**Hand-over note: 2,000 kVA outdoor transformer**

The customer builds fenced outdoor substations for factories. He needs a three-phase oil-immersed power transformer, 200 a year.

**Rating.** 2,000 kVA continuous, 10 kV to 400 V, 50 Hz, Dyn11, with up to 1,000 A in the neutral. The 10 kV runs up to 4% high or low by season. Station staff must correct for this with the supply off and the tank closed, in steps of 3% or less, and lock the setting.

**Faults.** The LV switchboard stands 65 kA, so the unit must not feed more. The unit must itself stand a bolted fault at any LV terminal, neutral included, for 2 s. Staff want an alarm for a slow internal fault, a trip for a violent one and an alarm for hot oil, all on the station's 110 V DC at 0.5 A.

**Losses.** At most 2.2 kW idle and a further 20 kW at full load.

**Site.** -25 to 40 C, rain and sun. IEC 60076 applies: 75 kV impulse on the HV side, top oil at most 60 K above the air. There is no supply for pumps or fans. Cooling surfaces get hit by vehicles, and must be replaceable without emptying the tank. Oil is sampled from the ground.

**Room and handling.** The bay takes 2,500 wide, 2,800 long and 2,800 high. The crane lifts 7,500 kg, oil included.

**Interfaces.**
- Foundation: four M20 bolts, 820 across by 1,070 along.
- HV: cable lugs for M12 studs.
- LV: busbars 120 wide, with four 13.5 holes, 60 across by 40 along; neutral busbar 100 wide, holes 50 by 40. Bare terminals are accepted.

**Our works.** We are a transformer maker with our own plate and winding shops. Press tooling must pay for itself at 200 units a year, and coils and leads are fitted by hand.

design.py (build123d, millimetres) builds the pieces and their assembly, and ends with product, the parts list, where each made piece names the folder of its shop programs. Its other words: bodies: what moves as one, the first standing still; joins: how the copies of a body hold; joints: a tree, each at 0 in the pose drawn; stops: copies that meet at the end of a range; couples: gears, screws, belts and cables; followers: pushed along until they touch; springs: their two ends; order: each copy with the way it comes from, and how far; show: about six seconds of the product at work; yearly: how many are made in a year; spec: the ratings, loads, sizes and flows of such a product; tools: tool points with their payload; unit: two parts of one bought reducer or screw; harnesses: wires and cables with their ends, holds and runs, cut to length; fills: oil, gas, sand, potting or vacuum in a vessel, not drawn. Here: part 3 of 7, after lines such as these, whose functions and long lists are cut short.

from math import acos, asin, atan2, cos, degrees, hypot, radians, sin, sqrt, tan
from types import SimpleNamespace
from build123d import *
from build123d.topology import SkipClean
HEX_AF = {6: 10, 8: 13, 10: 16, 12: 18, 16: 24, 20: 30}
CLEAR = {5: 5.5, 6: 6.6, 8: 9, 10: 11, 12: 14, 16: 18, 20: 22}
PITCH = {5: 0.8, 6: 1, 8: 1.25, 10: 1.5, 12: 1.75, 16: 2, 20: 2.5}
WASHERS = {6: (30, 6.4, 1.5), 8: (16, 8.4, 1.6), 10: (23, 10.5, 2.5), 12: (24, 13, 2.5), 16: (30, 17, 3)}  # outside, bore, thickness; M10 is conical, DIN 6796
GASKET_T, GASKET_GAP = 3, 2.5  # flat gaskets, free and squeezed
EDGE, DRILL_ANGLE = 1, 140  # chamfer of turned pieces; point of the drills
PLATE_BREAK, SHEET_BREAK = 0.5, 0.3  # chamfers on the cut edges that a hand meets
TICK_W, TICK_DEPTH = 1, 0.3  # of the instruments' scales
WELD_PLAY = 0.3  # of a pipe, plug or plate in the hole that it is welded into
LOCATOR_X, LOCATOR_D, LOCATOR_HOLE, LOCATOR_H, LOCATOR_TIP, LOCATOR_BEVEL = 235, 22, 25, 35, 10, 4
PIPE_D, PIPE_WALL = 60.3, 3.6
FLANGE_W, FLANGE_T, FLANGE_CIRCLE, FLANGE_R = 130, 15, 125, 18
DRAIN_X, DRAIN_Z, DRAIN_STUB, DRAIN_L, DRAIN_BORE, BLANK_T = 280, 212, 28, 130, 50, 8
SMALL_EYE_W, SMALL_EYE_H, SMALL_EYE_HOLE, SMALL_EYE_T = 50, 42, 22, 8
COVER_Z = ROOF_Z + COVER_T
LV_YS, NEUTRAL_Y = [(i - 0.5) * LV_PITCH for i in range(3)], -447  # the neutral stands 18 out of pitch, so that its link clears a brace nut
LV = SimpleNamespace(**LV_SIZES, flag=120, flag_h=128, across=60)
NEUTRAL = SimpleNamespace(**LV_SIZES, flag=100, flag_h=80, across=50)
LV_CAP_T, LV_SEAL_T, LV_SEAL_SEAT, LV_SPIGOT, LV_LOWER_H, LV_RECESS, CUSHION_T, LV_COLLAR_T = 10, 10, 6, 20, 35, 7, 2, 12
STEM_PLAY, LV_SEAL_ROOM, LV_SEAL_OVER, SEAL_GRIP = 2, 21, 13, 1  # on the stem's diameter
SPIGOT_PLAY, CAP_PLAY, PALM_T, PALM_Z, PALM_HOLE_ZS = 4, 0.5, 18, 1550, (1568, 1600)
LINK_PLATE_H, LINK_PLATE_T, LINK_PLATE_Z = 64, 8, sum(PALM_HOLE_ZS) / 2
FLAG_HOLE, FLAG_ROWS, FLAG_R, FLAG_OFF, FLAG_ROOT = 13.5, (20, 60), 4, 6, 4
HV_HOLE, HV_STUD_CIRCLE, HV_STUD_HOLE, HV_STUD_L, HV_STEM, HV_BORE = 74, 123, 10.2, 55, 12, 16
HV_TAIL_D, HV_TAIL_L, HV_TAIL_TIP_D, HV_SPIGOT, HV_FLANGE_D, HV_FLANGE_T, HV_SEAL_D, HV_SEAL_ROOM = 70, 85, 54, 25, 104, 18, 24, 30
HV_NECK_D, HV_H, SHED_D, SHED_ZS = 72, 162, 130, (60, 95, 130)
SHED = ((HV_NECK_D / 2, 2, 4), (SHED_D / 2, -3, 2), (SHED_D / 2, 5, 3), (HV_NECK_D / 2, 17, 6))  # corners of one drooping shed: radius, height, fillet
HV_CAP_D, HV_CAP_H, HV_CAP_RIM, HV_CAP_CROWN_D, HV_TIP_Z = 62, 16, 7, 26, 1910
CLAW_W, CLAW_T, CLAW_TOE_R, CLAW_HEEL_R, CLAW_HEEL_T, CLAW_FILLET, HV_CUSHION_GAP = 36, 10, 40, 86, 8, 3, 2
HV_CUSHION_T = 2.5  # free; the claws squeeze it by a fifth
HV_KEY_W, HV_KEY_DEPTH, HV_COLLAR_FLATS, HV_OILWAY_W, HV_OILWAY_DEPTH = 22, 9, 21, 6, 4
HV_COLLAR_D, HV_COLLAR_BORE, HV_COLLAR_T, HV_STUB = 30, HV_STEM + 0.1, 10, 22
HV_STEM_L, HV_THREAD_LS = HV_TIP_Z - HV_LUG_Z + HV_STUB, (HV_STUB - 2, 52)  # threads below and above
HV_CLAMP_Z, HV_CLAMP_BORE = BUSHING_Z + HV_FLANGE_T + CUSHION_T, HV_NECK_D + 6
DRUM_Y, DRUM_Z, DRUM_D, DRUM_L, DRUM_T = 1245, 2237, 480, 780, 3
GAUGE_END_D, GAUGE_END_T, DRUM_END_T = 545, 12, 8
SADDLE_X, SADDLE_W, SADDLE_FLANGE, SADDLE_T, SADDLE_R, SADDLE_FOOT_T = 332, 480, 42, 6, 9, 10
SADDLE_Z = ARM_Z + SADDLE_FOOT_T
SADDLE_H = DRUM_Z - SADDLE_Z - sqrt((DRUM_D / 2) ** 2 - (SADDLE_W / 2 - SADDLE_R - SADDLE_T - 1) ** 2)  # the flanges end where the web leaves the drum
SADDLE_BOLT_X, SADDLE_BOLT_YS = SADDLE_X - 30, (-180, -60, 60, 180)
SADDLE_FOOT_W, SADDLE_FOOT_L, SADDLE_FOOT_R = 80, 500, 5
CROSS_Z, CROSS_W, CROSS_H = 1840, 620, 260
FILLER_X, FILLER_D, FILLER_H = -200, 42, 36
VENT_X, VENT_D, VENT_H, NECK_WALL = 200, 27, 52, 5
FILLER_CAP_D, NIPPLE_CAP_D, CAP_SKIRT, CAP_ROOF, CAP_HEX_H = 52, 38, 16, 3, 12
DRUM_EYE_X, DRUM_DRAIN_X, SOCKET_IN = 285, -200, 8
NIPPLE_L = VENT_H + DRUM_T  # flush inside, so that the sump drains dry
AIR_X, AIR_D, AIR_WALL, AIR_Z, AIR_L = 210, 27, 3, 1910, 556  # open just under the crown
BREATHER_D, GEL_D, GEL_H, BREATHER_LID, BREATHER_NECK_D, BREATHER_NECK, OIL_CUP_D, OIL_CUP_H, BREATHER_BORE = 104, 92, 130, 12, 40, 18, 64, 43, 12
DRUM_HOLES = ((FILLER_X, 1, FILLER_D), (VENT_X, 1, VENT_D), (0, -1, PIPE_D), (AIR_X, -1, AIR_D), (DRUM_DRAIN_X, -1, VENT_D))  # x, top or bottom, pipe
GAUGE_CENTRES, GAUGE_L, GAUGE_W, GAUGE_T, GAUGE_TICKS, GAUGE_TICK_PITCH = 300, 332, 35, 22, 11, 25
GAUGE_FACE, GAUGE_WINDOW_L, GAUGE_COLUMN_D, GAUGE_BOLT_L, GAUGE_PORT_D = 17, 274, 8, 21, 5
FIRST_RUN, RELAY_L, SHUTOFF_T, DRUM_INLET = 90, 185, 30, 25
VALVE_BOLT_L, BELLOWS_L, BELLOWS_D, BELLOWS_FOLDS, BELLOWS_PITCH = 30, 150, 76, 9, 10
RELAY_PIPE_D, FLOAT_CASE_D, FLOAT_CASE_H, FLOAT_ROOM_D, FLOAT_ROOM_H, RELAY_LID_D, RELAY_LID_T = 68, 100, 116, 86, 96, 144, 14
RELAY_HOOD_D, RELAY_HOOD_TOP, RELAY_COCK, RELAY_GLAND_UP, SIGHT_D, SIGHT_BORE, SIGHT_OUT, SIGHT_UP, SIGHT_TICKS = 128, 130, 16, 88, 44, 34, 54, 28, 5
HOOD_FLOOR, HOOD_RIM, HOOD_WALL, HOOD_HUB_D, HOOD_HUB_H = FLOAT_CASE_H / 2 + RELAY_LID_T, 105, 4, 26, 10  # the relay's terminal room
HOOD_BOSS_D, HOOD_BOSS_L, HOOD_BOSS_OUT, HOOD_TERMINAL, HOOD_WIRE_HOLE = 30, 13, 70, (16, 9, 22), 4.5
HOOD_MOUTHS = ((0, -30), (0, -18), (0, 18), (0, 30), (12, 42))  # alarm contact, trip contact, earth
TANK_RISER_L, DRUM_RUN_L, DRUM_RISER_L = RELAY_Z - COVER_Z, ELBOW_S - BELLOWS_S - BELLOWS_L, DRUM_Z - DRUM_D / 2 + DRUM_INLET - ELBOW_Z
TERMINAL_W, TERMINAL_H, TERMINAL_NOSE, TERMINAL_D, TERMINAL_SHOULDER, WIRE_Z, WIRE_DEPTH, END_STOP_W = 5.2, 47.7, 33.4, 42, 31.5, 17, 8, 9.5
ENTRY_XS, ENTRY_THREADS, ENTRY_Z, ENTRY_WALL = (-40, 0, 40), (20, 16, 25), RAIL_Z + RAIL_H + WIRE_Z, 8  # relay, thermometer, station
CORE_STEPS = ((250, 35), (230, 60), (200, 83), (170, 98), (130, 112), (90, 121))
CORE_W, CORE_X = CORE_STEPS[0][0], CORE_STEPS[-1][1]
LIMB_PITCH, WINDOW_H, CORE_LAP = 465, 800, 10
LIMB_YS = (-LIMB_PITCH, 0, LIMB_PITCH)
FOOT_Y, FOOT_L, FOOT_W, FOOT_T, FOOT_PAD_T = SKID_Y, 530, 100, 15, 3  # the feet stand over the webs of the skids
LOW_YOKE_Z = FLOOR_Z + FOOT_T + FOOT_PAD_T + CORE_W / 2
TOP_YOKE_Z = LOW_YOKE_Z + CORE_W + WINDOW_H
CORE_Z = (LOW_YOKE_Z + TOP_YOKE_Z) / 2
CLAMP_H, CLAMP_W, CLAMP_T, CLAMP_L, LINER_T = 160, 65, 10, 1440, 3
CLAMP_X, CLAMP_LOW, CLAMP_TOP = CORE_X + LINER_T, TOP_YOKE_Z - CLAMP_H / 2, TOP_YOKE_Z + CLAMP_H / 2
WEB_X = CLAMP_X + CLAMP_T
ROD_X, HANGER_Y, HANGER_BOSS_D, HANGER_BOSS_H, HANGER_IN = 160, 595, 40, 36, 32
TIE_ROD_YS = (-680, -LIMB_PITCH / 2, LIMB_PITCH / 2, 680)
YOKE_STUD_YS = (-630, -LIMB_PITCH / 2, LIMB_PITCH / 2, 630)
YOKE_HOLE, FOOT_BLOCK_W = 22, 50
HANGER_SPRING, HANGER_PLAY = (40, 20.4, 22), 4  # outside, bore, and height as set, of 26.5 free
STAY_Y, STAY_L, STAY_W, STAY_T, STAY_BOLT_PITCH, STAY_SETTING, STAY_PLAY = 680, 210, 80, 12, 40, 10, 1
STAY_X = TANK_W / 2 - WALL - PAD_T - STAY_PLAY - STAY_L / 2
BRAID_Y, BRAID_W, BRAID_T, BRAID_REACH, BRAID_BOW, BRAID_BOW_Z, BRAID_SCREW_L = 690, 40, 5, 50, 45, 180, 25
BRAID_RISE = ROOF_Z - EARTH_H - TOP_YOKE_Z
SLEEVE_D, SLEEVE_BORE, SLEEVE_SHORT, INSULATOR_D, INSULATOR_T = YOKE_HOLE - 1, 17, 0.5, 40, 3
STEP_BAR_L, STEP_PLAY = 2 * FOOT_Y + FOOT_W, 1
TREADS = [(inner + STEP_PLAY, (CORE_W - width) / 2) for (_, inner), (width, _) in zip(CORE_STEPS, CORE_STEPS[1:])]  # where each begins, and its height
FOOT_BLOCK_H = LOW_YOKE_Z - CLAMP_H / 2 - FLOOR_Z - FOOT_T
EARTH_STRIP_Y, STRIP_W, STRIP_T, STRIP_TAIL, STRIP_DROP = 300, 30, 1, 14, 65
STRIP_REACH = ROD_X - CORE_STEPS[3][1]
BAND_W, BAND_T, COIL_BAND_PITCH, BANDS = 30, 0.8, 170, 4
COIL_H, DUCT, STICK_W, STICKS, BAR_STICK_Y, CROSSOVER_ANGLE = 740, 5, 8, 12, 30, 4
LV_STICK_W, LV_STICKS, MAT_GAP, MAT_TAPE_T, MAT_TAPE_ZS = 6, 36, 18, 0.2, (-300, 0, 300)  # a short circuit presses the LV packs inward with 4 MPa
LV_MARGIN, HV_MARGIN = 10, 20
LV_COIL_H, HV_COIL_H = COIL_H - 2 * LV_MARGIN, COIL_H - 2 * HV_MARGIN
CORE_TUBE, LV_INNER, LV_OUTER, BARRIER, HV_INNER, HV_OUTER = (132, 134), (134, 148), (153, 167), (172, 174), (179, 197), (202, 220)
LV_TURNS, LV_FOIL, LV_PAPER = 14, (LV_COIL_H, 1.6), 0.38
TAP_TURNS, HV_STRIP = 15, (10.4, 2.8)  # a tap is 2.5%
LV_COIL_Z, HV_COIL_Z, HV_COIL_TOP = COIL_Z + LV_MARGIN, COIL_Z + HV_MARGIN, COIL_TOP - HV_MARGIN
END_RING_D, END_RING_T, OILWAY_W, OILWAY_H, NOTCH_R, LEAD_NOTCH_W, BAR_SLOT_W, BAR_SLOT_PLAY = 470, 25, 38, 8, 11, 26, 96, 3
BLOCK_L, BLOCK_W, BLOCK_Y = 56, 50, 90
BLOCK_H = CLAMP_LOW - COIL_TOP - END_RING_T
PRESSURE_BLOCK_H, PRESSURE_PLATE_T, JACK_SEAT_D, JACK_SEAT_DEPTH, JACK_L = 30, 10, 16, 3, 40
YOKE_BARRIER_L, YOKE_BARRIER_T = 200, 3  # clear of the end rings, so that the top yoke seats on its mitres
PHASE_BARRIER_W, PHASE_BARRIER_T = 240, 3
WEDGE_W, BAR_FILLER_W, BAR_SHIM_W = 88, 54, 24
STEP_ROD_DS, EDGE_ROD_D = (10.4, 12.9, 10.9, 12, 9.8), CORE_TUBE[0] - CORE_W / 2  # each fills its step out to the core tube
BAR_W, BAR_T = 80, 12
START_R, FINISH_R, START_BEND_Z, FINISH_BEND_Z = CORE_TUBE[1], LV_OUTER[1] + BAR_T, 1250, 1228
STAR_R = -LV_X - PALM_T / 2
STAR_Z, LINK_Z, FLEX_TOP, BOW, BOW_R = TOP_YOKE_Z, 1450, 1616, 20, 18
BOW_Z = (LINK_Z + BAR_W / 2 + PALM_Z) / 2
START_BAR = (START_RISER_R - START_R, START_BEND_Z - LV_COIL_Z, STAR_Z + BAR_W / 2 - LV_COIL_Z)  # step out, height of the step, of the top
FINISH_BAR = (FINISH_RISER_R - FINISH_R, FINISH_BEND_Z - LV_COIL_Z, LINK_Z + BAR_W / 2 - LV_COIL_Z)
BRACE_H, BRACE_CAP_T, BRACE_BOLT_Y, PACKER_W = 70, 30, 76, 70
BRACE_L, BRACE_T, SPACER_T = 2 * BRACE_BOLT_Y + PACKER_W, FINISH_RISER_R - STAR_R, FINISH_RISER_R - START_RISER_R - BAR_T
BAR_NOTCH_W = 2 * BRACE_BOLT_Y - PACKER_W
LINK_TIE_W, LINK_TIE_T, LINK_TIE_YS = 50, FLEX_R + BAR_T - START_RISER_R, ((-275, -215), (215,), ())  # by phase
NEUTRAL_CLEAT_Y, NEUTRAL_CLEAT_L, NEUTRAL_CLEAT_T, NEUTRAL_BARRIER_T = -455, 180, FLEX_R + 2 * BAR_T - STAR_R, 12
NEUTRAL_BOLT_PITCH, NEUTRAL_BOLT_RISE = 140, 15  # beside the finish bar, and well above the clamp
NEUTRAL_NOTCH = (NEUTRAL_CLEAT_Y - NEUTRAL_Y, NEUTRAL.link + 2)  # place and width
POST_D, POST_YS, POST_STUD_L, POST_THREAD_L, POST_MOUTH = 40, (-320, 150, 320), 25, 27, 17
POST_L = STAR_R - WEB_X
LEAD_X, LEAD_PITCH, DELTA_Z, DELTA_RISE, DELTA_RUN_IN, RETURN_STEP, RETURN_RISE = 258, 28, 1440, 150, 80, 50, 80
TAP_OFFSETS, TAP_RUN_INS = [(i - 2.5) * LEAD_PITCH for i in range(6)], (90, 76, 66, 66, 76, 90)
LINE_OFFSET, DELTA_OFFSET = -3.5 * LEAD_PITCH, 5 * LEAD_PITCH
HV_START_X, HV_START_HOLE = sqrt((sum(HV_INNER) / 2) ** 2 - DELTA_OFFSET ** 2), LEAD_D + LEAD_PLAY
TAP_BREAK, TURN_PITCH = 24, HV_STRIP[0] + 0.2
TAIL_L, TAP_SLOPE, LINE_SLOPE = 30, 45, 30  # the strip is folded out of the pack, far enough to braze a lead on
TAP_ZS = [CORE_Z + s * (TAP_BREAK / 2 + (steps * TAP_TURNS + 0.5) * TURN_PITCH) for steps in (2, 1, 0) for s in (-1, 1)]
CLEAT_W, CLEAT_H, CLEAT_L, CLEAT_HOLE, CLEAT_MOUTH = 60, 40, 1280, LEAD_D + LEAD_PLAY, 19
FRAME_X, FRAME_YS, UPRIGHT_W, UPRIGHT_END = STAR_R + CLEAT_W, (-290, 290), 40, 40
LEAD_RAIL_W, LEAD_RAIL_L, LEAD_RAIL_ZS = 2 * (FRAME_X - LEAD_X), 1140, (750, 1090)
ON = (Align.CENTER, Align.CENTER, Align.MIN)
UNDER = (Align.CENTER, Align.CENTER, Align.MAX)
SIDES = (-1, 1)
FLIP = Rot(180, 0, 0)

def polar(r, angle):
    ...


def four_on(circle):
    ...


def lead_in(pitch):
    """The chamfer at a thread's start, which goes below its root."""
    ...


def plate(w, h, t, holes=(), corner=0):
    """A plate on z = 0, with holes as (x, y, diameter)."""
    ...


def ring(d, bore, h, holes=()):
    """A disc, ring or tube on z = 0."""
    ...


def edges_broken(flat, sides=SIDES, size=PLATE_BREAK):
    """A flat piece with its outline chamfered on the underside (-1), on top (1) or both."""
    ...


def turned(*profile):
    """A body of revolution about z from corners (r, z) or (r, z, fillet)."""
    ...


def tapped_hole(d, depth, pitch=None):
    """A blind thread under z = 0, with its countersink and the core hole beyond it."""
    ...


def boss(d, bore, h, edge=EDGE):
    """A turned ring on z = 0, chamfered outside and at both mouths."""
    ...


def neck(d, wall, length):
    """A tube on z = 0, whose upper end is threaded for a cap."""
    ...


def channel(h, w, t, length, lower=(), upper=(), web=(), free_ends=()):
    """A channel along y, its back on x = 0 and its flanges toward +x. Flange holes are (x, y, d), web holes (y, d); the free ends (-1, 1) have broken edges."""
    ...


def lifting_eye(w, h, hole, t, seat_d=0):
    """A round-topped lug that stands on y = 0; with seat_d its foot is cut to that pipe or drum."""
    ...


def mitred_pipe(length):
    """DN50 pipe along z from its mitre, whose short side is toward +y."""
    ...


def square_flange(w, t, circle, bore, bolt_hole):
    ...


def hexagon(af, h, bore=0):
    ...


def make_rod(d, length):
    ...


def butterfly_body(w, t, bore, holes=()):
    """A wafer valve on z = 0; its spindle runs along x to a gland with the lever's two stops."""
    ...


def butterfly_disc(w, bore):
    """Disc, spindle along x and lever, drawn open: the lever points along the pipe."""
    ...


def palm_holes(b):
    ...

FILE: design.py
def hv_porcelain_blank():
    core, bore, seat, tip = HV_NECK_D / 2, HV_BORE / 2, HV_SEAL_ROOM / 2, -HV_TAIL_L - HV_KEY_DEPTH
    sheds = [(r, z + rise, radius) for z in SHED_ZS for r, rise, radius in SHED]
    return turned((bore, tip), (HV_TAIL_TIP_D / 2, tip, 5), (HV_TAIL_D / 2, -HV_SPIGOT), (HV_TAIL_D / 2, 0), (HV_FLANGE_D / 2, 0),
                  (HV_FLANGE_D / 2, HV_FLANGE_T, 2), (core, HV_FLANGE_T, 2), *sheds, (core, HV_H, 6), (seat, HV_H), (seat, HV_H - LV_SEAL_SEAT), (bore, HV_H - LV_SEAL_SEAT))


def make_hv_porcelain():
    """z = 0 is the seat of the flange. A slot in the tail keys the stem's collar, and a deeper one lets oil into the bore."""
    with BuildPart() as part:
        add(hv_porcelain_blank())
        with Locations((0, 0, -HV_TAIL_L - HV_KEY_DEPTH)):
            Box(HV_TAIL_D, HV_KEY_W, HV_KEY_DEPTH, align=ON, mode=Mode.SUBTRACT)
            Box(HV_OILWAY_W, HV_TAIL_D, HV_KEY_DEPTH + HV_OILWAY_DEPTH, align=ON, mode=Mode.SUBTRACT)
    return part.part


def make_hv_stem():
    """A rod with a thread at each end."""
    with BuildPart() as part:
        Cylinder(HV_STEM / 2, HV_STEM_L, align=ON)
        chamfer(part.edges().filter_by(GeomType.CIRCLE), lead_in(PITCH[HV_STEM]))
    return part.part


def hv_collar_blank():
    return boss(HV_COLLAR_D, HV_COLLAR_BORE, HV_COLLAR_T)


def make_hv_collar():
    """Brazed onto the stem; its flats lie in the porcelain's slot and take the terminal nuts' torque"""
    with BuildPart() as part:
        add(hv_collar_blank())
        Box(2 * HV_COLLAR_D, HV_COLLAR_FLATS, HV_COLLAR_T, align=ON, mode=Mode.INTERSECT)
    return part.part


def make_hv_collar_cushion():
    return plate(HV_COLLAR_D + 2, HV_COLLAR_FLATS, CUSHION_T, [(0, 0, HV_STEM + CAP_PLAY)], FLAG_R)


def make_hv_cap_cushion():
    """Carries the cap past the seal. The bore is bled by slackening the cap's nut"""
    return ring(HV_CAP_D - 2, HV_SEAL_D + SEAL_GRIP, CUSHION_T)


def make_hv_stud():
    """Stands through the cover; its head is seal-welded underneath"""
    return turned((0, -4), (10, -4), (10, 0), (5, 0), (5, HV_STUD_L), (0, HV_STUD_L))


def make_hv_cap():
    bore = (HV_STEM + CAP_PLAY) / 2
    return turned((bore, 0), (HV_CAP_D / 2, 0), (HV_CAP_D / 2, HV_CAP_RIM, 4), (HV_CAP_CROWN_D / 2, HV_CAP_H), (bore, HV_CAP_H))


def make_hv_seal():
    return ring(HV_SEAL_D, HV_STEM - SEAL_GRIP, LV_SEAL_T)


def make_hv_gasket():
    return ring(HV_FLANGE_D, HV_TAIL_D - 1.5, GASKET_T)


def claw_section():
    """From the bushing's axis outward, with the cover at y = 0."""
    rise = HV_CLAMP_Z - COVER_Z
    with BuildSketch() as section:
        with Locations((CLAW_HEEL_R, rise + CLAW_T)):
            Rectangle(CLAW_HEEL_R - CLAW_TOE_R, CLAW_T, align=Align.MAX)
            Rectangle(CLAW_HEEL_T, rise + CLAW_T, align=Align.MAX)
        throat, *corners = section.vertices().sort_by_distance((CLAW_HEEL_R - CLAW_HEEL_T, rise, 0))
        fillet(corners, EDGE)
        fillet(section.vertices().sort_by_distance(throat)[0], CLAW_FILLET)
    return section.sketch


def make_hv_clamp():
    """A claw on each stud: its heel stands on the cover, and its toe holds the porcelain's flange down"""
    with BuildPart() as part:
        extrude(Plane.XZ * claw_section(), amount=CLAW_W / 2, both=True)
        with Locations((HV_STUD_CIRCLE / 2, 0)):
            Hole(CLEAR[10] / 2)
    return part.part


def make_hv_clamp_cushion():
    """Hard chloroprene gasket sheet, 80 Shore A with a fabric ply, which bears rain, sun and spilt oil"""
    with BuildPart() as part:
        add(ring(HV_FLANGE_D, HV_CLAMP_BORE, HV_CUSHION_T))
        split(bisect_by=Plane.YZ.offset(HV_CUSHION_GAP / 2))
    return part.part


# ---------------------------------------------------------------- Conservator

def make_drum():
    """Rolled shell along x, with its sockets' holes on top and below."""
    with BuildPart() as part:
        with BuildSketch(Plane.YZ):
            Circle(DRUM_D / 2)
            Circle(DRUM_D / 2 - DRUM_T, mode=Mode.SUBTRACT)
        extrude(amount=DRUM_L / 2, both=True)
        for x, side, d in DRUM_HOLES:
            with Locations((x, 0, side * DRUM_D / 2)):
                Cylinder((d + WELD_PLAY) / 2, 30, mode=Mode.SUBTRACT)
    return part.part


def make_gauge_end():
    return edges_broken(ring(GAUGE_END_D, 0, GAUGE_END_T, [(0, s * GAUGE_CENTRES / 2, 12) for s in SIDES]))


def make_plain_end():
    """Its inner edge lies in the drum's seam."""
    return edges_broken(ring(DRUM_D, 0, DRUM_END_T), sides=[1])


def make_saddle():
    """A folded channel on z = 0, its back on x = 0, its web cut to the drum."""
    with BuildPart() as part:
        with BuildSketch():
            with Locations((SADDLE_FLANGE, 0)):
                RectangleRounded(2 * SADDLE_FLANGE, SADDLE_W, SADDLE_R + SADDLE_T)
                RectangleRounded(2 * (SADDLE_FLANGE - SADDLE_T), SADDLE_W - 2 * SADDLE_T, SADDLE_R, mode=Mode.SUBTRACT)
                Rectangle(SADDLE_FLANGE, SADDLE_W, align=(Align.MIN, Align.CENTER), mode=Mode.SUBTRACT)
        extrude(amount=SADDLE_H)
        chamfer(part.edges().filter_by(Axis.Z).group_by(Axis.X)[-1], PLATE_BREAK)
        with Locations((0, 0, DRUM_Z - SADDLE_Z)):
            Cylinder(DRUM_D / 2, 4 * SADDLE_T, rotation=(0, 90, 0), mode=Mode.SUBTRACT)
    return part.part


def make_saddle_foot():
    return edges_broken(plate(SADDLE_FOOT_W, SADDLE_FOOT_L, SADDLE_FOOT_T, [(0, y, CLEAR[12]) for y in SADDLE_BOLT_YS], SADDLE_FOOT_R))


def make_cross_plate():
    return edges_broken(plate(CROSS_W, CROSS_H, DRUM_T))


def make_drum_eye():
    return lifting_eye(SMALL_EYE_W, SMALL_EYE_H, SMALL_EYE_HOLE, SMALL_EYE_T, DRUM_D)


def make_filler_neck():
    return neck(FILLER_D, NECK_WALL, FILLER_H + SOCKET_IN)


def make_drum_nipple():
    return neck(VENT_D, NECK_WALL, NIPPLE_L)


def screw_cap(thread, d):
    """A pipe cap with its seal; z = 0 lies on the pipe's end."""
    with BuildPart() as part:
        add(hexagon(d - 2 * CAP_ROOF, CAP_HEX_H))
        add(turned((thread / 2, -CAP_SKIRT), (d / 2, -CAP_SKIRT), (d / 2, CAP_ROOF), (0, CAP_ROOF), (0, 0), (thread / 2, 0)))
    return part.part


def make_filler_cap():
    return screw_cap(FILLER_D, FILLER_CAP_D)


def make_nipple_cap():
    return screw_cap(VENT_D, NIPPLE_CAP_D)


def make_air_pipe():
    return neck(AIR_D, AIR_WALL, AIR_L)


def make_breather():
    """Head, gel vessel and oil cup, hanging from the air pipe's end at z = 0"""
    lid, gel, head, cup, bore = (d / 2 for d in (BREATHER_D, GEL_D, BREATHER_NECK_D, OIL_CUP_D, BREATHER_BORE))
    top = -BREATHER_NECK - BREATHER_LID
    floor = top - GEL_H - BREATHER_LID
    return turned((AIR_D / 2, BREATHER_NECK), (head, BREATHER_NECK), (head, 8 - BREATHER_NECK), (lid, -BREATHER_NECK), (lid, top), (gel, top), (gel, top - GEL_H),
                  (lid, top - GEL_H), (lid, floor), (cup, floor - 4), (cup, floor - OIL_CUP_H, 8), (bore, floor - OIL_CUP_H), (bore, 0), (AIR_D / 2, 0))


def make_level_gauge():
    """A clear column in a guard, on two hollow bolts."""
    bolts = [(0, s * GAUGE_CENTRES / 2) for s in SIDES]
    with BuildPart() as part:
        add(plate(GAUGE_W, GAUGE_L, GAUGE_FACE, corner=8))
        with Locations((0, 0, GAUGE_FACE)):
            Box(GAUGE_W / 2, GAUGE_WINDOW_L, 2 * EDGE, align=UNDER, mode=Mode.SUBTRACT)
            with GridLocations(0.75 * GAUGE_W, GAUGE_TICK_PITCH, 2, GAUGE_TICKS):
                Box(6, TICK_W, TICK_DEPTH, align=UNDER, mode=Mode.SUBTRACT)
        with Locations(*bolts):
            add(make_rod(12, GAUGE_BOLT_L))
            add(hexagon(HEX_AF[12], GAUGE_T))
        with Locations((0, 0, GAUGE_COLUMN_D)):
            Cylinder(GAUGE_COLUMN_D / 2, GAUGE_CENTRES + 2 * GAUGE_PORT_D, rotation=(90, 0, 0), mode=Mode.SUBTRACT)
            with Locations(*bolts):
                add(make_rod(GAUGE_PORT_D, GAUGE_BOLT_L + GAUGE_COLUMN_D), mode=Mode.SUBTRACT)
    return part.part


def make_tank_riser():
    return mitred_pipe(TANK_RISER_L)


def make_tank_run():
    return mitred_pipe(FIRST_RUN)


def make_drum_run():
    return mitred_pipe(DRUM_RUN_L)


def make_drum_riser():
    return mitred_pipe(DRUM_RISER_L)


RELAY_UPRIGHT = Plane(origin=(0, 0, RELAY_L / 2), x_dir=(1, 0, 0), z_dir=(0, 1, 0))


def relay_hood(keep):
    """The dome over the relay's terminals, below or above its rim."""
    r, cock, top = RELAY_HOOD_D / 2, RELAY_COCK / 2, RELAY_HOOD_TOP
    with BuildPart() as part:
        add(turned((r, HOOD_FLOOR), (r, top, 40), (cock, top), (cock, top - HOOD_HUB_H), (HOOD_HUB_D / 2, top - HOOD_HUB_H), (HOOD_HUB_D / 2, top - HOOD_WALL),
                   (r - HOOD_WALL, top - HOOD_WALL, 40 - HOOD_WALL), (r - HOOD_WALL, HOOD_FLOOR)))
        split(bisect_by=Plane.XY.offset(HOOD_RIM), keep=keep)
    return part.part


def relay_terminal_room():
    """The hood's wall with a tapped entry toward -x, and five screw terminals that face it."""
    length, w, h = HOOD_TERMINAL
    with BuildPart() as part:
        add(relay_hood(Keep.BOTTOM))
        with Locations(Plane(origin=(-HOOD_BOSS_OUT, 0, RELAY_GLAND_UP), z_dir=(-1, 0, 0))):
            Cylinder(HOOD_BOSS_D / 2, HOOD_BOSS_L, align=UNDER)
            Cylinder(ENTRY_THREADS[0] / 2, HOOD_BOSS_L, align=UNDER, mode=Mode.SUBTRACT)
        with Locations(*HOOD_MOUTHS):
            with Locations((length / 2, 0, HOOD_FLOOR + h)):
                Box(length, w, h, align=UNDER)
                Cylinder(w / 2 - EDGE, 2 * EDGE, align=ON)
            with Locations(Plane.YZ.shift_origin((0, 0, RELAY_GLAND_UP))):
                Cylinder(HOOD_WIRE_HOLE / 2, WIRE_DEPTH, align=ON, mode=Mode.SUBTRACT)
    return part.part


def make_relay_lid():
    """Screws down on the vent cock's stem, and seals on the hood's rim"""
    return relay_hood(Keep.TOP)


def make_gas_relay():
    """DN50, the bore along z and y up: float chamber with a sight glass on each side, terminal room, and the vent cock rising through it."""
    case, rim, lid, cock, glass = FLOAT_CASE_D / 2, FLOAT_CASE_H / 2, RELAY_LID_D / 2, RELAY_COCK / 2, 2
    with BuildPart() as part:
        with Locations((0, 0, 0), (0, 0, RELAY_L - FLANGE_T)):
            add(square_flange(FLANGE_W, FLANGE_T, FLANGE_CIRCLE, 0, CLEAR[12]))
        Cylinder(RELAY_PIPE_D / 2, RELAY_L, align=ON)
        with Locations(RELAY_UPRIGHT):
            add(turned((0, -rim), (case, -rim, 16), (case, rim), (lid, rim), (lid, HOOD_FLOOR), (cock, HOOD_FLOOR),
                       (cock, RELAY_HOOD_TOP + RELAY_COCK), (0, RELAY_HOOD_TOP + RELAY_COCK)))
            add(relay_terminal_room())
            Cylinder(FLOAT_ROOM_D / 2, FLOAT_ROOM_H, mode=Mode.SUBTRACT)
        Cylinder(DRAIN_BORE / 2, RELAY_L, align=ON, mode=Mode.SUBTRACT)
        with Locations(*[Plane(origin=(s * SIGHT_OUT, SIGHT_UP, RELAY_L / 2), x_dir=(0, 0, 1), z_dir=(s, 0, 0)) for s in SIDES]):
            Cylinder(SIGHT_D / 2, SIGHT_OUT - FLOAT_ROOM_D / 2 - EDGE, align=UNDER)
            Cylinder(SIGHT_BORE / 2, glass, align=UNDER, mode=Mode.SUBTRACT)
            with GridLocations(0, 6, 1, SIGHT_TICKS):
                Box(12, TICK_W, glass + TICK_DEPTH, align=UNDER, mode=Mode.SUBTRACT)
    return part.part


def make_pipe_bellows():
    """Takes up the welders' tolerances between cover and conservator, and gives way when the relay is drawn out"""
    with BuildPart() as part:
        with BuildSketch(Plane.XZ):
            Rectangle(PIPE_D, BELLOWS_L, align=(Align.CENTER, Align.MIN))
            with Locations((0, BELLOWS_L / 2)):
                with GridLocations(0, BELLOWS_PITCH, 1, BELLOWS_FOLDS):
                    SlotOverall(BELLOWS_D, BELLOWS_PITCH / 2)
            with Locations((PIPE_D / 2 - PIPE_WALL, 0)):
                Rectangle(BELLOWS_D, BELLOWS_L, align=Align.MIN, mode=Mode.INTERSECT)
        revolve(axis=Axis.Z)
    return part.part


def make_conservator_valve():
    """Its lugs are tapped and each flange has bolts of its own, so that it stays tight on the conservator with the relay out"""
    return butterfly_body(FLANGE_W, SHUTOFF_T, DRAIN_BORE, [(x, y, 12) for x, y in four_on(FLANGE_CIRCLE)])


def make_conservator_valve_disc():
    return butterfly_disc(FLANGE_W, DRAIN_BORE)


# ---------------------------------------------------------------- Core and clamps

def stacked(outline, bounds):
    """Packets of sheets square to x. outline(half, lap) gives the corners (y, z) of a sheet of that half width, whose tips are cropped at bounds(half).
    A packet's limb and yoke sheets are cut from one coil and laced layer by layer before the clamps go on, so the laps need no play.
    The mitres of neighbouring packets lap to either side; the step lap of the single sheets within a packet is not drawn"""
    with BuildPart() as part:
        inner = 0
        for k, (width, depth) in enumerate(CORE_STEPS):
            with BuildSketch(Plane.YZ.offset(inner), Plane.YZ.offset(-depth)):
                Polygon(*outline(width / 2, SIDES[k % 2] * CORE_LAP / 2), align=None)
                Rectangle(*bounds(width / 2), mode=Mode.INTERSECT)
            extrude(amount=depth - inner, dir=(1, 0, 0))
            inner = depth
    return part.part


def make_yoke():
    """Mitred at both ends, with a vee for the middle limb and a notch in four sheets for the earth strip; the window lies toward +z."""
    with BuildPart() as part:
        add(stacked(lambda h, e: [(-LIMB_PITCH - h - e, -h), (LIMB_PITCH + h + e, -h), (LIMB_PITCH - h + e, h), (h - e, h), (0, e), (e - h, h), (h - e - LIMB_PITCH, h)],
                    lambda h: (2 * (LIMB_PITCH + h), CORE_W)))
        with Locations(*[(0, y, 0) for y in YOKE_STUD_YS[1:3]]):
            Cylinder(YOKE_HOLE / 2, 2 * CORE_X, rotation=(0, 90, 0), mode=Mode.SUBTRACT)
        with Locations((ROD_X - STRIP_REACH, -EARTH_STRIP_Y, STRIP_DROP + STEP_PLAY - CLAMP_H / 2)):
            Box(STRIP_T, STRIP_W + 2 * STEP_PLAY, STRIP_DROP, align=(Align.MIN, Align.CENTER, Align.MAX), mode=Mode.SUBTRACT)
    return part.part


def limb_stack(outline):
    """outline(half, end) gives a sheet whose middle line ends there."""
    end = TOP_YOKE_Z - CORE_Z
    return stacked(lambda h, lap: outline(h, end - lap), lambda h: (CORE_W, 2 * (end + h)))


def make_outer_limb():
    """The long edge lies toward +y."""
    return limb_stack(lambda h, end: [(-h, h - end), (h, -end - h), (h, end + h), (-h, end - h)])


def make_middle_limb():
    return limb_stack(lambda h, end: [(0, -end), (h, h - end), (h, end - h), (0, end), (-h, end - h), (-h, h - end)])


LOWER_CLAMP_HOLES = [(s * FOOT_Y, CLEAR[16]) for s in SIDES]
UPPER_CLAMP_HOLES = [(s * HANGER_Y, CLEAR[20]) for s in SIDES] + [(s * STAY_Y + t * STAY_BOLT_PITCH / 2, CLEAR[12]) for s in SIDES for t in SIDES]
UPPER_CLAMP_THREADS = [(s * EARTH_STRIP_Y, 8) for s in SIDES]
JACK_THREADS = [(y + s * BLOCK_Y, 12) for y in LIMB_YS for s in SIDES]
TIE_ROD_HOLES = [(y, CLEAR[16]) for y in TIE_ROD_YS]
CLAMP_WEB_HOLES = [(y, YOKE_HOLE if abs(y) < LIMB_PITCH else CLEAR[16]) for y in YOKE_STUD_YS]
UPPER_WEB_HOLES = [*CLAMP_WEB_HOLES, (BRAID_Y, CLEAR[12])]


def yoke_clamp(outer_holes, inner_holes, web_holes):
    """The flange at +z faces the coils."""
    lower, upper = [[(ROD_X - CLAMP_X, y, d) for y, d in holes] for holes in (outer_holes, inner_holes)]
    return channel(CLAMP_H, CLAMP_W, CLAMP_T, CLAMP_L, lower, upper, web_holes)


def make_lower_clamp():
    return yoke_clamp(LOWER_CLAMP_HOLES, TIE_ROD_HOLES, CLAMP_WEB_HOLES)


def make_upper_clamp():
    return yoke_clamp(UPPER_CLAMP_HOLES + UPPER_CLAMP_THREADS, TIE_ROD_HOLES + JACK_THREADS, UPPER_WEB_HOLES)


def make_core_stay():
    """Props an upper clamp against its pad on the wall, with 4 kN at 1 g in transport. The slots let it be set to the tank's width before tanking."""
    with BuildPart() as part:
        with BuildSketch():
            Rectangle(STAY_L, STAY_W)
            with Locations(*[(ROD_X - STAY_X, s * STAY_BOLT_PITCH / 2) for s in SIDES]):
                SlotCenterToCenter(STAY_SETTING, CLEAR[12], mode=Mode.SUBTRACT)
        extrude(amount=STAY_T)
    return part.part


def make_earth_braid():
    """From its bolt in the back of an upper clamp, at the origin, up to a boss under the cover. The bow leaves slack for the hangers' play."""
    x, end, top = BRAID_T / 2, BRAID_W / 2, BRAID_RISE - BRAID_T / 2
    with BuildPart() as part:
        with BuildLine(Plane.XZ):
            FilletPolyline((x, -end), (x, BRAID_BOW_Z - BRAID_BOW), (x + BRAID_BOW, BRAID_BOW_Z), (x, BRAID_BOW_Z + BRAID_BOW), (x, top), (BRAID_REACH + end, top),
                           radius=BOW_R)
        with BuildSketch(Plane.XY.offset(-end)):
            Rectangle(BRAID_T, BRAID_W, align=(Align.MIN, Align.CENTER))
        sweep()
        with Locations(Plane.YZ, Pos(BRAID_REACH, 0, BRAID_RISE - BRAID_T)):
            Cylinder(FLAG_HOLE / 2, BRAID_T, align=ON, mode=Mode.SUBTRACT)
    return part.part


def make_clamp_liner():
    return plate(2 * LIMB_PITCH + CORE_W, CLAMP_H, LINER_T, [(y, 0, YOKE_HOLE) for y in YOKE_STUD_YS[1:3]])


def make_stud_tube():
    """Keeps a yoke stud off the sheets and off both clamps."""
    return ring(SLEEVE_D, SLEEVE_BORE, 2 * (WEB_X - SLEEVE_SHORT))


def make_stud_insulator():
    """Under one nut of each stud through a yoke: stud and frame would else form a shorted turn round half the flux."""
    return ring(INSULATOR_D, WASHERS[16][1], INSULATOR_T)


def make_tie_rod_sleeve():
    return ring(SLEEVE_D, SLEEVE_BORE, 2 * (CLAMP_LOW - CORE_Z) - SLEEVE_SHORT)


def make_hanger_spring():
    """Keeps the core's feet on the floor though the tank's depth strays by 3; the lower nut bears only for lifting. The discs are drawn as one tube"""
    return ring(*HANGER_SPRING)


def make_core_foot():
    return plate(FOOT_L, FOOT_W, FOOT_T, [(s * LOCATOR_X, 0, LOCATOR_HOLE) for s in SIDES])


def make_foot_block():
    return plate(FOOT_BLOCK_W, FOOT_BLOCK_W, FOOT_BLOCK_H, [(0, 0, 16)])


def make_foot_pad():
    return plate(2 * CORE_X, FOOT_W, FOOT_PAD_T)


def make_step_bar():
    """Lies on both feet and carries the narrower packets of the lower yoke, which would else hang by the clamps' friction."""
    with BuildPart() as part:
        with BuildSketch(Plane.XZ):
            with Locations((CORE_X, 0)):
                for x, h in TREADS:
                    Rectangle(CORE_X - x, h, align=(Align.MAX, Align.MIN))
        extrude(amount=STEP_BAR_L / 2, both=True)
    return part.part


def make_earth_strip():
    """From its screw on the clamp across to the top yoke, where the clamps squeeze its end between the sheets."""
    reach, drop, t = STRIP_REACH, STRIP_DROP, STRIP_T
    with BuildPart() as part:
        with BuildSketch(Plane.XZ) as section:
            Polygon((STRIP_TAIL, 0), (STRIP_TAIL, t), (-reach, t), (-reach, -drop), (t - reach, -drop), (t - reach, 0), align=None)
            fillet(section.vertices().sort_by_distance((-reach, t, 0))[0], 2 * t)
            fillet(section.vertices().sort_by_distance((t - reach, 0, 0))[0], t)
        extrude(amount=STRIP_W / 2, both=True)
        Hole(CLEAR[8] / 2)
    return part.part


# ---------------------------------------------------------------- Coils

def bulge_of(bars):
    """The round former under one or two LV bars, the reach and half width of the flat over them, and the lean of the flanks beside it."""
    former = (CORE_TUBE[0], LV_OUTER[1])[bars - 1]
    reach, flat = former + bars * BAR_T, BAR_W / 2 + (bars - 1) * DUCT
    return former, reach, flat, degrees(atan2(flat, reach) + acos(former / hypot(reach, flat)))


def coil_plan(r, bars):
    """The outline at that radius, which bulges toward -x over one or two LV bars."""
    former, reach, flat, lean = bulge_of(bars)
    with BuildSketch() as plan:
        with BuildLine():
            bulge = Polyline(polar(former, 180 - lean), (-reach, flat), (-reach, -flat), polar(former, 180 + lean))
            ThreePointArc(bulge @ 1, (former, 0), bulge @ 0)
        make_face()
        if r > former:
            offset(amount=r - former)
    return plan.sketch


def coil(radii, bars, h=COIL_H):
    with BuildPart() as part:
        extrude(coil_plan(radii[1], bars), amount=h)
        extrude(coil_plan(radii[0], bars), amount=h, mode=Mode.SUBTRACT)
    return part.part


def make_core_tube():
    return ring(2 * CORE_TUBE[1], 2 * CORE_TUBE[0], COIL_H)


def foil_coil(h):
    """Two packs, and the turn that climbs across the duct between two sticks."""
    t, a = LV_FOIL[1], CROSSOVER_ANGLE
    with BuildPart() as part:
        with BuildSketch():
            Polygon(polar(LV_INNER[1] - 2 * t, -a), polar(LV_INNER[1] - t, -a), polar(LV_OUTER[0] + 2 * t, a), polar(LV_OUTER[0] + t, a), align=None)
        extrude(amount=h)
        for pack in (LV_INNER, LV_OUTER):
            add(coil(pack, 1, h))
    return part.part


def make_lv_winding():
    """One foil from the start bar to the finish bar, wound on over the duct's sticks after half its turns."""
    return foil_coil(LV_COIL_H)


def make_lv_edge_strip():
    """Wound in beside the foil, between the wider papers; it keeps the clamping force off the foil's edge."""
    return foil_coil(LV_MARGIN)


def make_barrier_tube():
    return coil(BARRIER, 2)


def make_hv_inner_winding():
    """Half the turns, in five layers: it starts at the top, and at the bottom its strip climbs across the duct to the outer pack."""
    (wide, thick), a = HV_STRIP, 2 * CROSSOVER_ANGLE
    with BuildPart() as part:
        with BuildSketch():
            Polygon(polar(HV_INNER[1] - 2 * thick, -a), polar(HV_INNER[1] - thick, -a), polar(HV_OUTER[0] + 2 * thick, a), polar(HV_OUTER[0] + thick, a), align=None)
            Circle(HV_OUTER[0], mode=Mode.INTERSECT)
        extrude(amount=wide)
        add(coil(HV_INNER, 2, HV_COIL_H))
    return part.part


def tail_at(dy, z, slope):
    """The tip of a tail that leaves the outer pack at that place; its z points on along the tail."""
    return Pos(sqrt(HV_OUTER[1] ** 2 - dy ** 2), dy, z - HV_COIL_Z) * Rot(0, 90 - slope, 0) * Pos(0, 0, TAIL_L)


TAP_TAILS = [tail_at(dy, z, TAP_SLOPE) for dy, z in zip(TAP_OFFSETS, TAP_ZS)]

LINE_TAIL = tail_at(LINE_OFFSET, HV_COIL_TOP - TURN_PITCH / 2, LINE_SLOPE)


def make_hv_outer_winding():
    """Half the turns, in five layers: the last is broken at mid-height, and has its six taps and its end at the top brought out as tails."""
    wide, thick = HV_STRIP
    with BuildPart() as part:
        add(coil(HV_OUTER, 2, HV_COIL_H))
        with Locations((0, 0, (HV_COIL_H - TAP_BREAK) / 2)):
            add(coil((HV_OUTER[1] - thick, HV_OUTER[1] + thick), 2, TAP_BREAK), mode=Mode.SUBTRACT)
        with Locations(*TAP_TAILS, LINE_TAIL):
            Box(thick, wide, TAIL_L + wide, align=UNDER)
    return part.part


def make_hv_inner_collar():
    """Fills the margin at each end of its pack; the winding's start rises through the notch."""
    with BuildPart() as part:
        add(coil(HV_INNER, 2, HV_MARGIN))
        with Locations((HV_START_X, DELTA_OFFSET)):
            Hole(HV_START_HOLE / 2)
            Box(2 * HV_START_HOLE, HV_START_HOLE, HV_MARGIN, align=(Align.MIN, Align.CENTER, Align.MIN), mode=Mode.SUBTRACT)
    return part.part


def make_hv_outer_collar():
    return coil(HV_OUTER, 2, HV_MARGIN)


def make_coil_band():
    return coil((HV_OUTER[1], HV_OUTER[1] + BAND_T), 2, BAND_W)


def duct_mat(r, bars, seats, w, h):
    """A ladder of pressboard sticks on three paper tapes, wound in at that radius. It lies about z = 0, and its ends leave a gap toward +x.
    The sticks are glued to the tapes beforehand, and are drawn as one with them"""
    with BuildPart() as part:
        with Locations(*seats):
            Box(3 * DUCT, w, h)
        for z in MAT_TAPE_ZS:
            extrude(Pos(0, 0, z) * coil_plan(r + MAT_TAPE_T, bars), amount=BAND_W / 2, both=True)
        extrude(coil_plan(r + DUCT, bars), amount=h, both=True, mode=Mode.INTERSECT)
        extrude(coil_plan(r, bars), amount=h, both=True, mode=Mode.SUBTRACT)
        with Locations((r, 0)):
            Box(DUCT, MAT_GAP, h, mode=Mode.SUBTRACT)
    return part.part


def make_lv_duct_mat():
    """Close sticks carry the outer pack. They end with the foil, so that the margins let the oil round to every channel."""
    r = LV_INNER[1]
    wall = coil_plan(r, 1).wire()
    shares = [(wall.param_at_point((r, 0)) + (i + 0.5) / LV_STICKS) % 1 for i in range(LV_STICKS)]
    return duct_mat(r, 1, [Plane(origin=wall @ u, x_dir=(wall % u).rotate(Axis.Z, 90)) for u in shares], LV_STICK_W, LV_COIL_H)


def open_mat(r):
    """Outside the LV winding: two sticks on the flat over the bars, the others on the lands of the end rings."""
    seats = [*[Pos(-r - 2 * BAR_T, s * BAR_STICK_Y) for s in SIDES], *[Rot(0, 0, (i + 0.5) * 360 / STICKS) * Pos(-r, 0) for i in range(1, STICKS - 1)]]
    return duct_mat(r, 2, seats, STICK_W, COIL_H)


def make_inner_barrier_mat():
    return open_mat(LV_OUTER[1])


def make_outer_barrier_mat():
    return open_mat(BARRIER[1])


def make_hv_duct_mat():
    return open_mat(HV_INNER[1])


def flank_seat():
    """Where the foil leaves the start bar toward -y; x runs along the flank."""
    former, reach, flat, lean = bulge_of(1)
    return Pos(-reach, -flat) * Rot(0, 0, lean - 90) * Pos(0, former - LV_INNER[0])


def make_bar_filler():
    """Fills the wedge beside the start bar, so that the foil's straight flank lies on something solid. Its flat back lies on y = 0."""
    with BuildPart() as part:
        with BuildSketch():
            Rectangle(BAR_FILLER_W, 2 * BAR_T, align=Align.MIN)
            with Locations(flank_seat().inverse()):
                Circle(CORE_TUBE[1], mode=Mode.SUBTRACT)
                Rectangle(END_RING_D, BAR_W, mode=Mode.SUBTRACT)
        extrude(amount=COIL_H / 2, both=True)
    return part.part


def make_bar_shim():
    """Beds an edge of the flat start bar on the round core tube. Its flat back lies on y = 0."""
    with BuildPart() as part:
        with BuildSketch():
            Rectangle(BAR_SHIM_W, BAR_T, align=Align.MIN)
            with Locations((BAR_W / 2, START_R)):
                Circle(CORE_TUBE[1], mode=Mode.SUBTRACT)
        extrude(amount=COIL_H / 2, both=True)
    return part.part


def make_core_wedge():
    """Driven in between the limb's flat face, on y = 0, and the core tube: it clamps the sheets and backs the start bar."""
    with BuildPart() as part:
        with BuildSketch():
            Rectangle(WEDGE_W, BAR_T, align=(Align.CENTER, Align.MIN))
            with Locations((0, -CORE_X)):
                Circle(CORE_TUBE[0], mode=Mode.INTERSECT)
        extrude(amount=COIL_H / 2, both=True)
    return part.part


def step_rod(step):
    """Lies in a step of the limb and props the core tube."""
    return ring(STEP_ROD_DS[step], 0, COIL_H)


def make_step_rod_a():
    return step_rod(0)


def make_step_rod_b():
    return step_rod(1)


def make_step_rod_c():
    return step_rod(2)


def make_step_rod_d():
    return step_rod(3)


def make_step_rod_e():
    return step_rod(4)


def make_edge_rod():
    """Props the core tube on the edge of the widest packet."""
    return ring(EDGE_ROD_D, 0, COIL_H)


def end_ring():
    """The coil bears on z = 0, where radial oilways feed its ducts."""
    with BuildPart() as part:
        extrude(coil_plan(END_RING_D / 2, 2), amount=END_RING_T)
        Hole(CORE_TUBE[0])
        Box(2 * END_RING_D, LIMB_PITCH - PHASE_BARRIER_T, END_RING_T, align=ON, mode=Mode.INTERSECT)
        with PolarLocations(END_RING_D / 2, STICKS):
            Box(END_RING_D / 2, OILWAY_W, OILWAY_H, align=ON, mode=Mode.SUBTRACT)
    return part.part


def make_lower_end_ring():
    return end_ring()


def make_upper_end_ring():
    """Notched from inside for the LV bars and from outside for the start of the HV winding."""
    with BuildPart() as part:
        add(end_ring())
        with BuildSketch():
            with Locations((-CORE_TUBE[0], 0)):
                RectangleRounded(2 * (FINISH_R + 2 * BAR_T + BAR_SLOT_PLAY - CORE_TUBE[0]), BAR_SLOT_W, NOTCH_R)
            with Locations((END_RING_D / 2, DELTA_OFFSET)):
                RectangleRounded(END_RING_D - 2 * HV_START_X + LEAD_NOTCH_W, LEAD_NOTCH_W, NOTCH_R)
        extrude(amount=END_RING_T, mode=Mode.SUBTRACT)
    return part.part


def make_coil_block():
    """Carries one side of a coil on the lower clamp, under both of its jack screws."""
    return plate(BLOCK_L, 2 * BLOCK_Y + BLOCK_W, BLOCK_H)


def make_pressure_block():
    return plate(BLOCK_L, BLOCK_W, PRESSURE_BLOCK_H)


def make_pressure_plate():
    """A jack screw in the upper clamp bears in its seat and presses the coil down."""
    with BuildPart() as part:
        Box(BLOCK_L, BLOCK_W, PRESSURE_PLATE_T, align=ON)
        with Locations((0, 0, PRESSURE_PLATE_T)):
            Cylinder(JACK_SEAT_D / 2, JACK_SEAT_DEPTH, align=UNDER, mode=Mode.SUBTRACT)
    return part.part


def make_yoke_barrier():
    """Lies in a window, between the yoke and the end rings of two coils."""
    return plate(PHASE_BARRIER_W, YOKE_BARRIER_L, YOKE_BARRIER_T)


def make_phase_barrier():
    return plate(PHASE_BARRIER_W, COIL_H + 2 * END_RING_T, PHASE_BARRIER_T)


# ---------------------------------------------------------------- Bars and lead supports

def cranked_bar(out, step, top):
    """Rises along the foil's end from the coil's bottom at z = 0, steps out toward -x under the clamp, and rises again."""
    corners = [(0, 0, 0), (0, step + BAR_T, 2 * BAR_T), (-out, step + BAR_T, BAR_T), (-out, top, 0), (-out - BAR_T, top, 0),
               (-out - BAR_T, step, 2 * BAR_T), (-BAR_T, step, BAR_T), (-BAR_T, 0, 0)]
    with BuildPart() as part:
        with BuildSketch(Plane.XZ) as section:
            Polygon(*[c[:2] for c in corners], align=None)
            for x, z, radius in (c for c in corners if c[2]):
                fillet(section.vertices().sort_by_distance((x, z, 0))[0], radius)
        extrude(amount=BAR_W / 2, both=True)
    return part.part


def make_start_bar():
    return cranked_bar(*START_BAR)


def make_finish_bar():
    return cranked_bar(*FINISH_BAR)


BRACE_HOLES = [(s * BRACE_BOLT_Y, 0, CLEAR[12]) for s in SIDES]
STAR_BAR_HOLES = [*[(-y, 0, CLEAR[10]) for y in POST_YS], *[(x - y, 0, d) for y in LIMB_YS for x, _, d in BRACE_HOLES], *[(-y, 0, CLEAR[12]) for ys in LINK_TIE_YS for y in ys]]
LINK_TIE_HOLES = [(0, s * (LINK_Z - STAR_Z) / 2, CLEAR[12]) for s in SIDES]
NEUTRAL_CLEAT_HOLES = [(s * NEUTRAL_BOLT_PITCH / 2, NEUTRAL_BOLT_RISE, CLEAR[12]) for s in SIDES]


def make_star_bar():
    return plate(2 * LIMB_PITCH + BRACE_L, BAR_W, BAR_T, STAR_BAR_HOLES)


def make_bar_spacer():
    """Lies between a phase's start and finish bar, which a short circuit drives apart; the cleat clamps all three to the star bar."""
    return plate(BRACE_L, BRACE_H, SPACER_T, BRACE_HOLES)


def make_bar_packer():
    """Fills the clamp on either side of a start bar."""
    return plate(PACKER_W, BRACE_H, BAR_T, [(0, 0, CLEAR[12])])


def make_bar_cleat():
    """Its notch takes the finish bar."""
    with BuildPart() as part:
        add(plate(BRACE_L, BRACE_H, BAR_T + BRACE_CAP_T, BRACE_HOLES))
        Box(BAR_NOTCH_W, BRACE_H, BAR_T, align=ON, mode=Mode.SUBTRACT)
    return part.part


def make_link_tie():
    """Ties a link bar to the star bar, which carries its current back: a short circuit drives them apart with 37 kN a metre."""
    return plate(LINK_TIE_W, LINK_Z - STAR_Z + BAR_W, LINK_TIE_T, LINK_TIE_HOLES)


def make_neutral_cleat():
    """Its notch holds the neutral link to the first link bar, from which a fault to neutral drives it with 3 kN. Only the bow stays free."""
    x, w = NEUTRAL_NOTCH
    with BuildPart() as part:
        add(plate(NEUTRAL_CLEAT_L, BAR_W, NEUTRAL_CLEAT_T, NEUTRAL_CLEAT_HOLES))
        with Locations((x, 0)):
            Box(w, BAR_W, BAR_T, align=ON, mode=Mode.SUBTRACT)
    return part.part


def make_neutral_barrier():
    """Closes the cleat's notch, and stands between the neutral link and the steel clamp."""
    return plate(NEUTRAL_CLEAT_L, BAR_W, NEUTRAL_BARRIER_T, NEUTRAL_CLEAT_HOLES)


def link_span(phase):
    """The middle and the length of a link bar, which laps its finish bar, its flexible link and its ties; the first also laps the neutral's cleat."""
    laps = [(LIMB_YS[phase], BAR_W), (LV_YS[phase], BAR_W), *[(y, LINK_TIE_W) for y in LINK_TIE_YS[phase]]]
    if phase == 0:
        laps.append((NEUTRAL_CLEAT_Y, NEUTRAL_CLEAT_L))
    edges = [y + s * w / 2 for y, w in laps for s in SIDES]
    return (min(edges) + max(edges)) / 2, max(edges) - min(edges)


def link_holes(phase):
    middle = link_span(phase)[0]
    cleat = [(middle - NEUTRAL_CLEAT_Y + x, z, d) for x, z, d in NEUTRAL_CLEAT_HOLES if phase == 0]
    return [(middle - y, 0, CLEAR[12]) for y in LINK_TIE_YS[phase]] + cleat


def link_bar(phase):
    return plate(link_span(phase)[1], BAR_W, BAR_T, link_holes(phase))


def make_link_bar_a():
    return link_bar(0)


def make_link_bar_b():
    return link_bar(1)


def make_link_bar_c():
    return link_bar(2)


def flexible_link(b, bar_z):
    """Press-welded copper foils, from the lower edge of a bar up to a bushing's palm. The bow keeps the bars' growth and the hangers' setting off the porcelain."""
    low = bar_z - BAR_W / 2
    corners = ((low, 0), (BOW_Z - BOW, 0), (BOW_Z, BOW), (BOW_Z + BOW, 0), (FLEX_TOP, 0))
    with BuildPart() as part:
        with BuildLine(Plane.YZ):
            FilletPolyline(*[(z - low, out + BAR_T / 2) for z, out in corners], radius=BOW_R)
        with BuildSketch(Plane.XZ):
            Rectangle(b.link, BAR_T, align=(Align.CENTER, Align.MIN))
        sweep()
        with Locations(*[(y, z - low) for y, z in palm_holes(b)]):
            Hole(FLAG_HOLE / 2)
    return part.part


def make_phase_link():
    return flexible_link(LV, LINK_Z)


def make_neutral_link():
    return flexible_link(NEUTRAL, STAR_Z)


def link_plate_holes(b):
    return [(y, z - LINK_PLATE_Z, FLAG_HOLE) for y, z in palm_holes(b)]


def make_link_plate():
    """Spreads the bolts' force over the soft foils."""
    return plate(LV.link, LINK_PLATE_H, LINK_PLATE_T, link_plate_holes(LV), FLAG_R)


def post(length):
    """Insulating post, tapped M10 at both ends; the wide countersink clears the weld of its stud."""
    with BuildPart() as part:
        Cylinder(POST_D / 2, length, align=ON)
        chamfer(part.edges().filter_by(GeomType.CIRCLE), EDGE)
        with Locations(FLIP, Pos(0, 0, length)):
            add(tapped_hole(10, POST_THREAD_L), mode=Mode.SUBTRACT)
        Cone(POST_MOUTH / 2, 0, POST_MOUTH / 2, align=ON, mode=Mode.SUBTRACT)
    return part.part


def make_support_post():
    return post(POST_L)


def make_frame_post():
    return post(FRAME_X - WEB_X)


FRAME_HOLES = [(y, CLEAR[10]) for y in FRAME_YS]
LEAD_CLEAT = (CLEAT_W, CLEAT_L, CLEAT_H, [(LEAD_X - STAR_R - CLEAT_W / 2, y + dy, CLEAT_HOLE) for y in LIMB_YS for dy in (LINE_OFFSET, *TAP_OFFSETS, DELTA_OFFSET)], FRAME_HOLES)
LEAD_RAIL = (LEAD_RAIL_W, LEAD_RAIL_L, CLEAT_H, [(0, y + dy, CLEAT_HOLE) for y in LIMB_YS for dy in TAP_OFFSETS], FRAME_HOLES)
UPRIGHT_MID_Z = (LOW_YOKE_Z + DELTA_Z) / 2
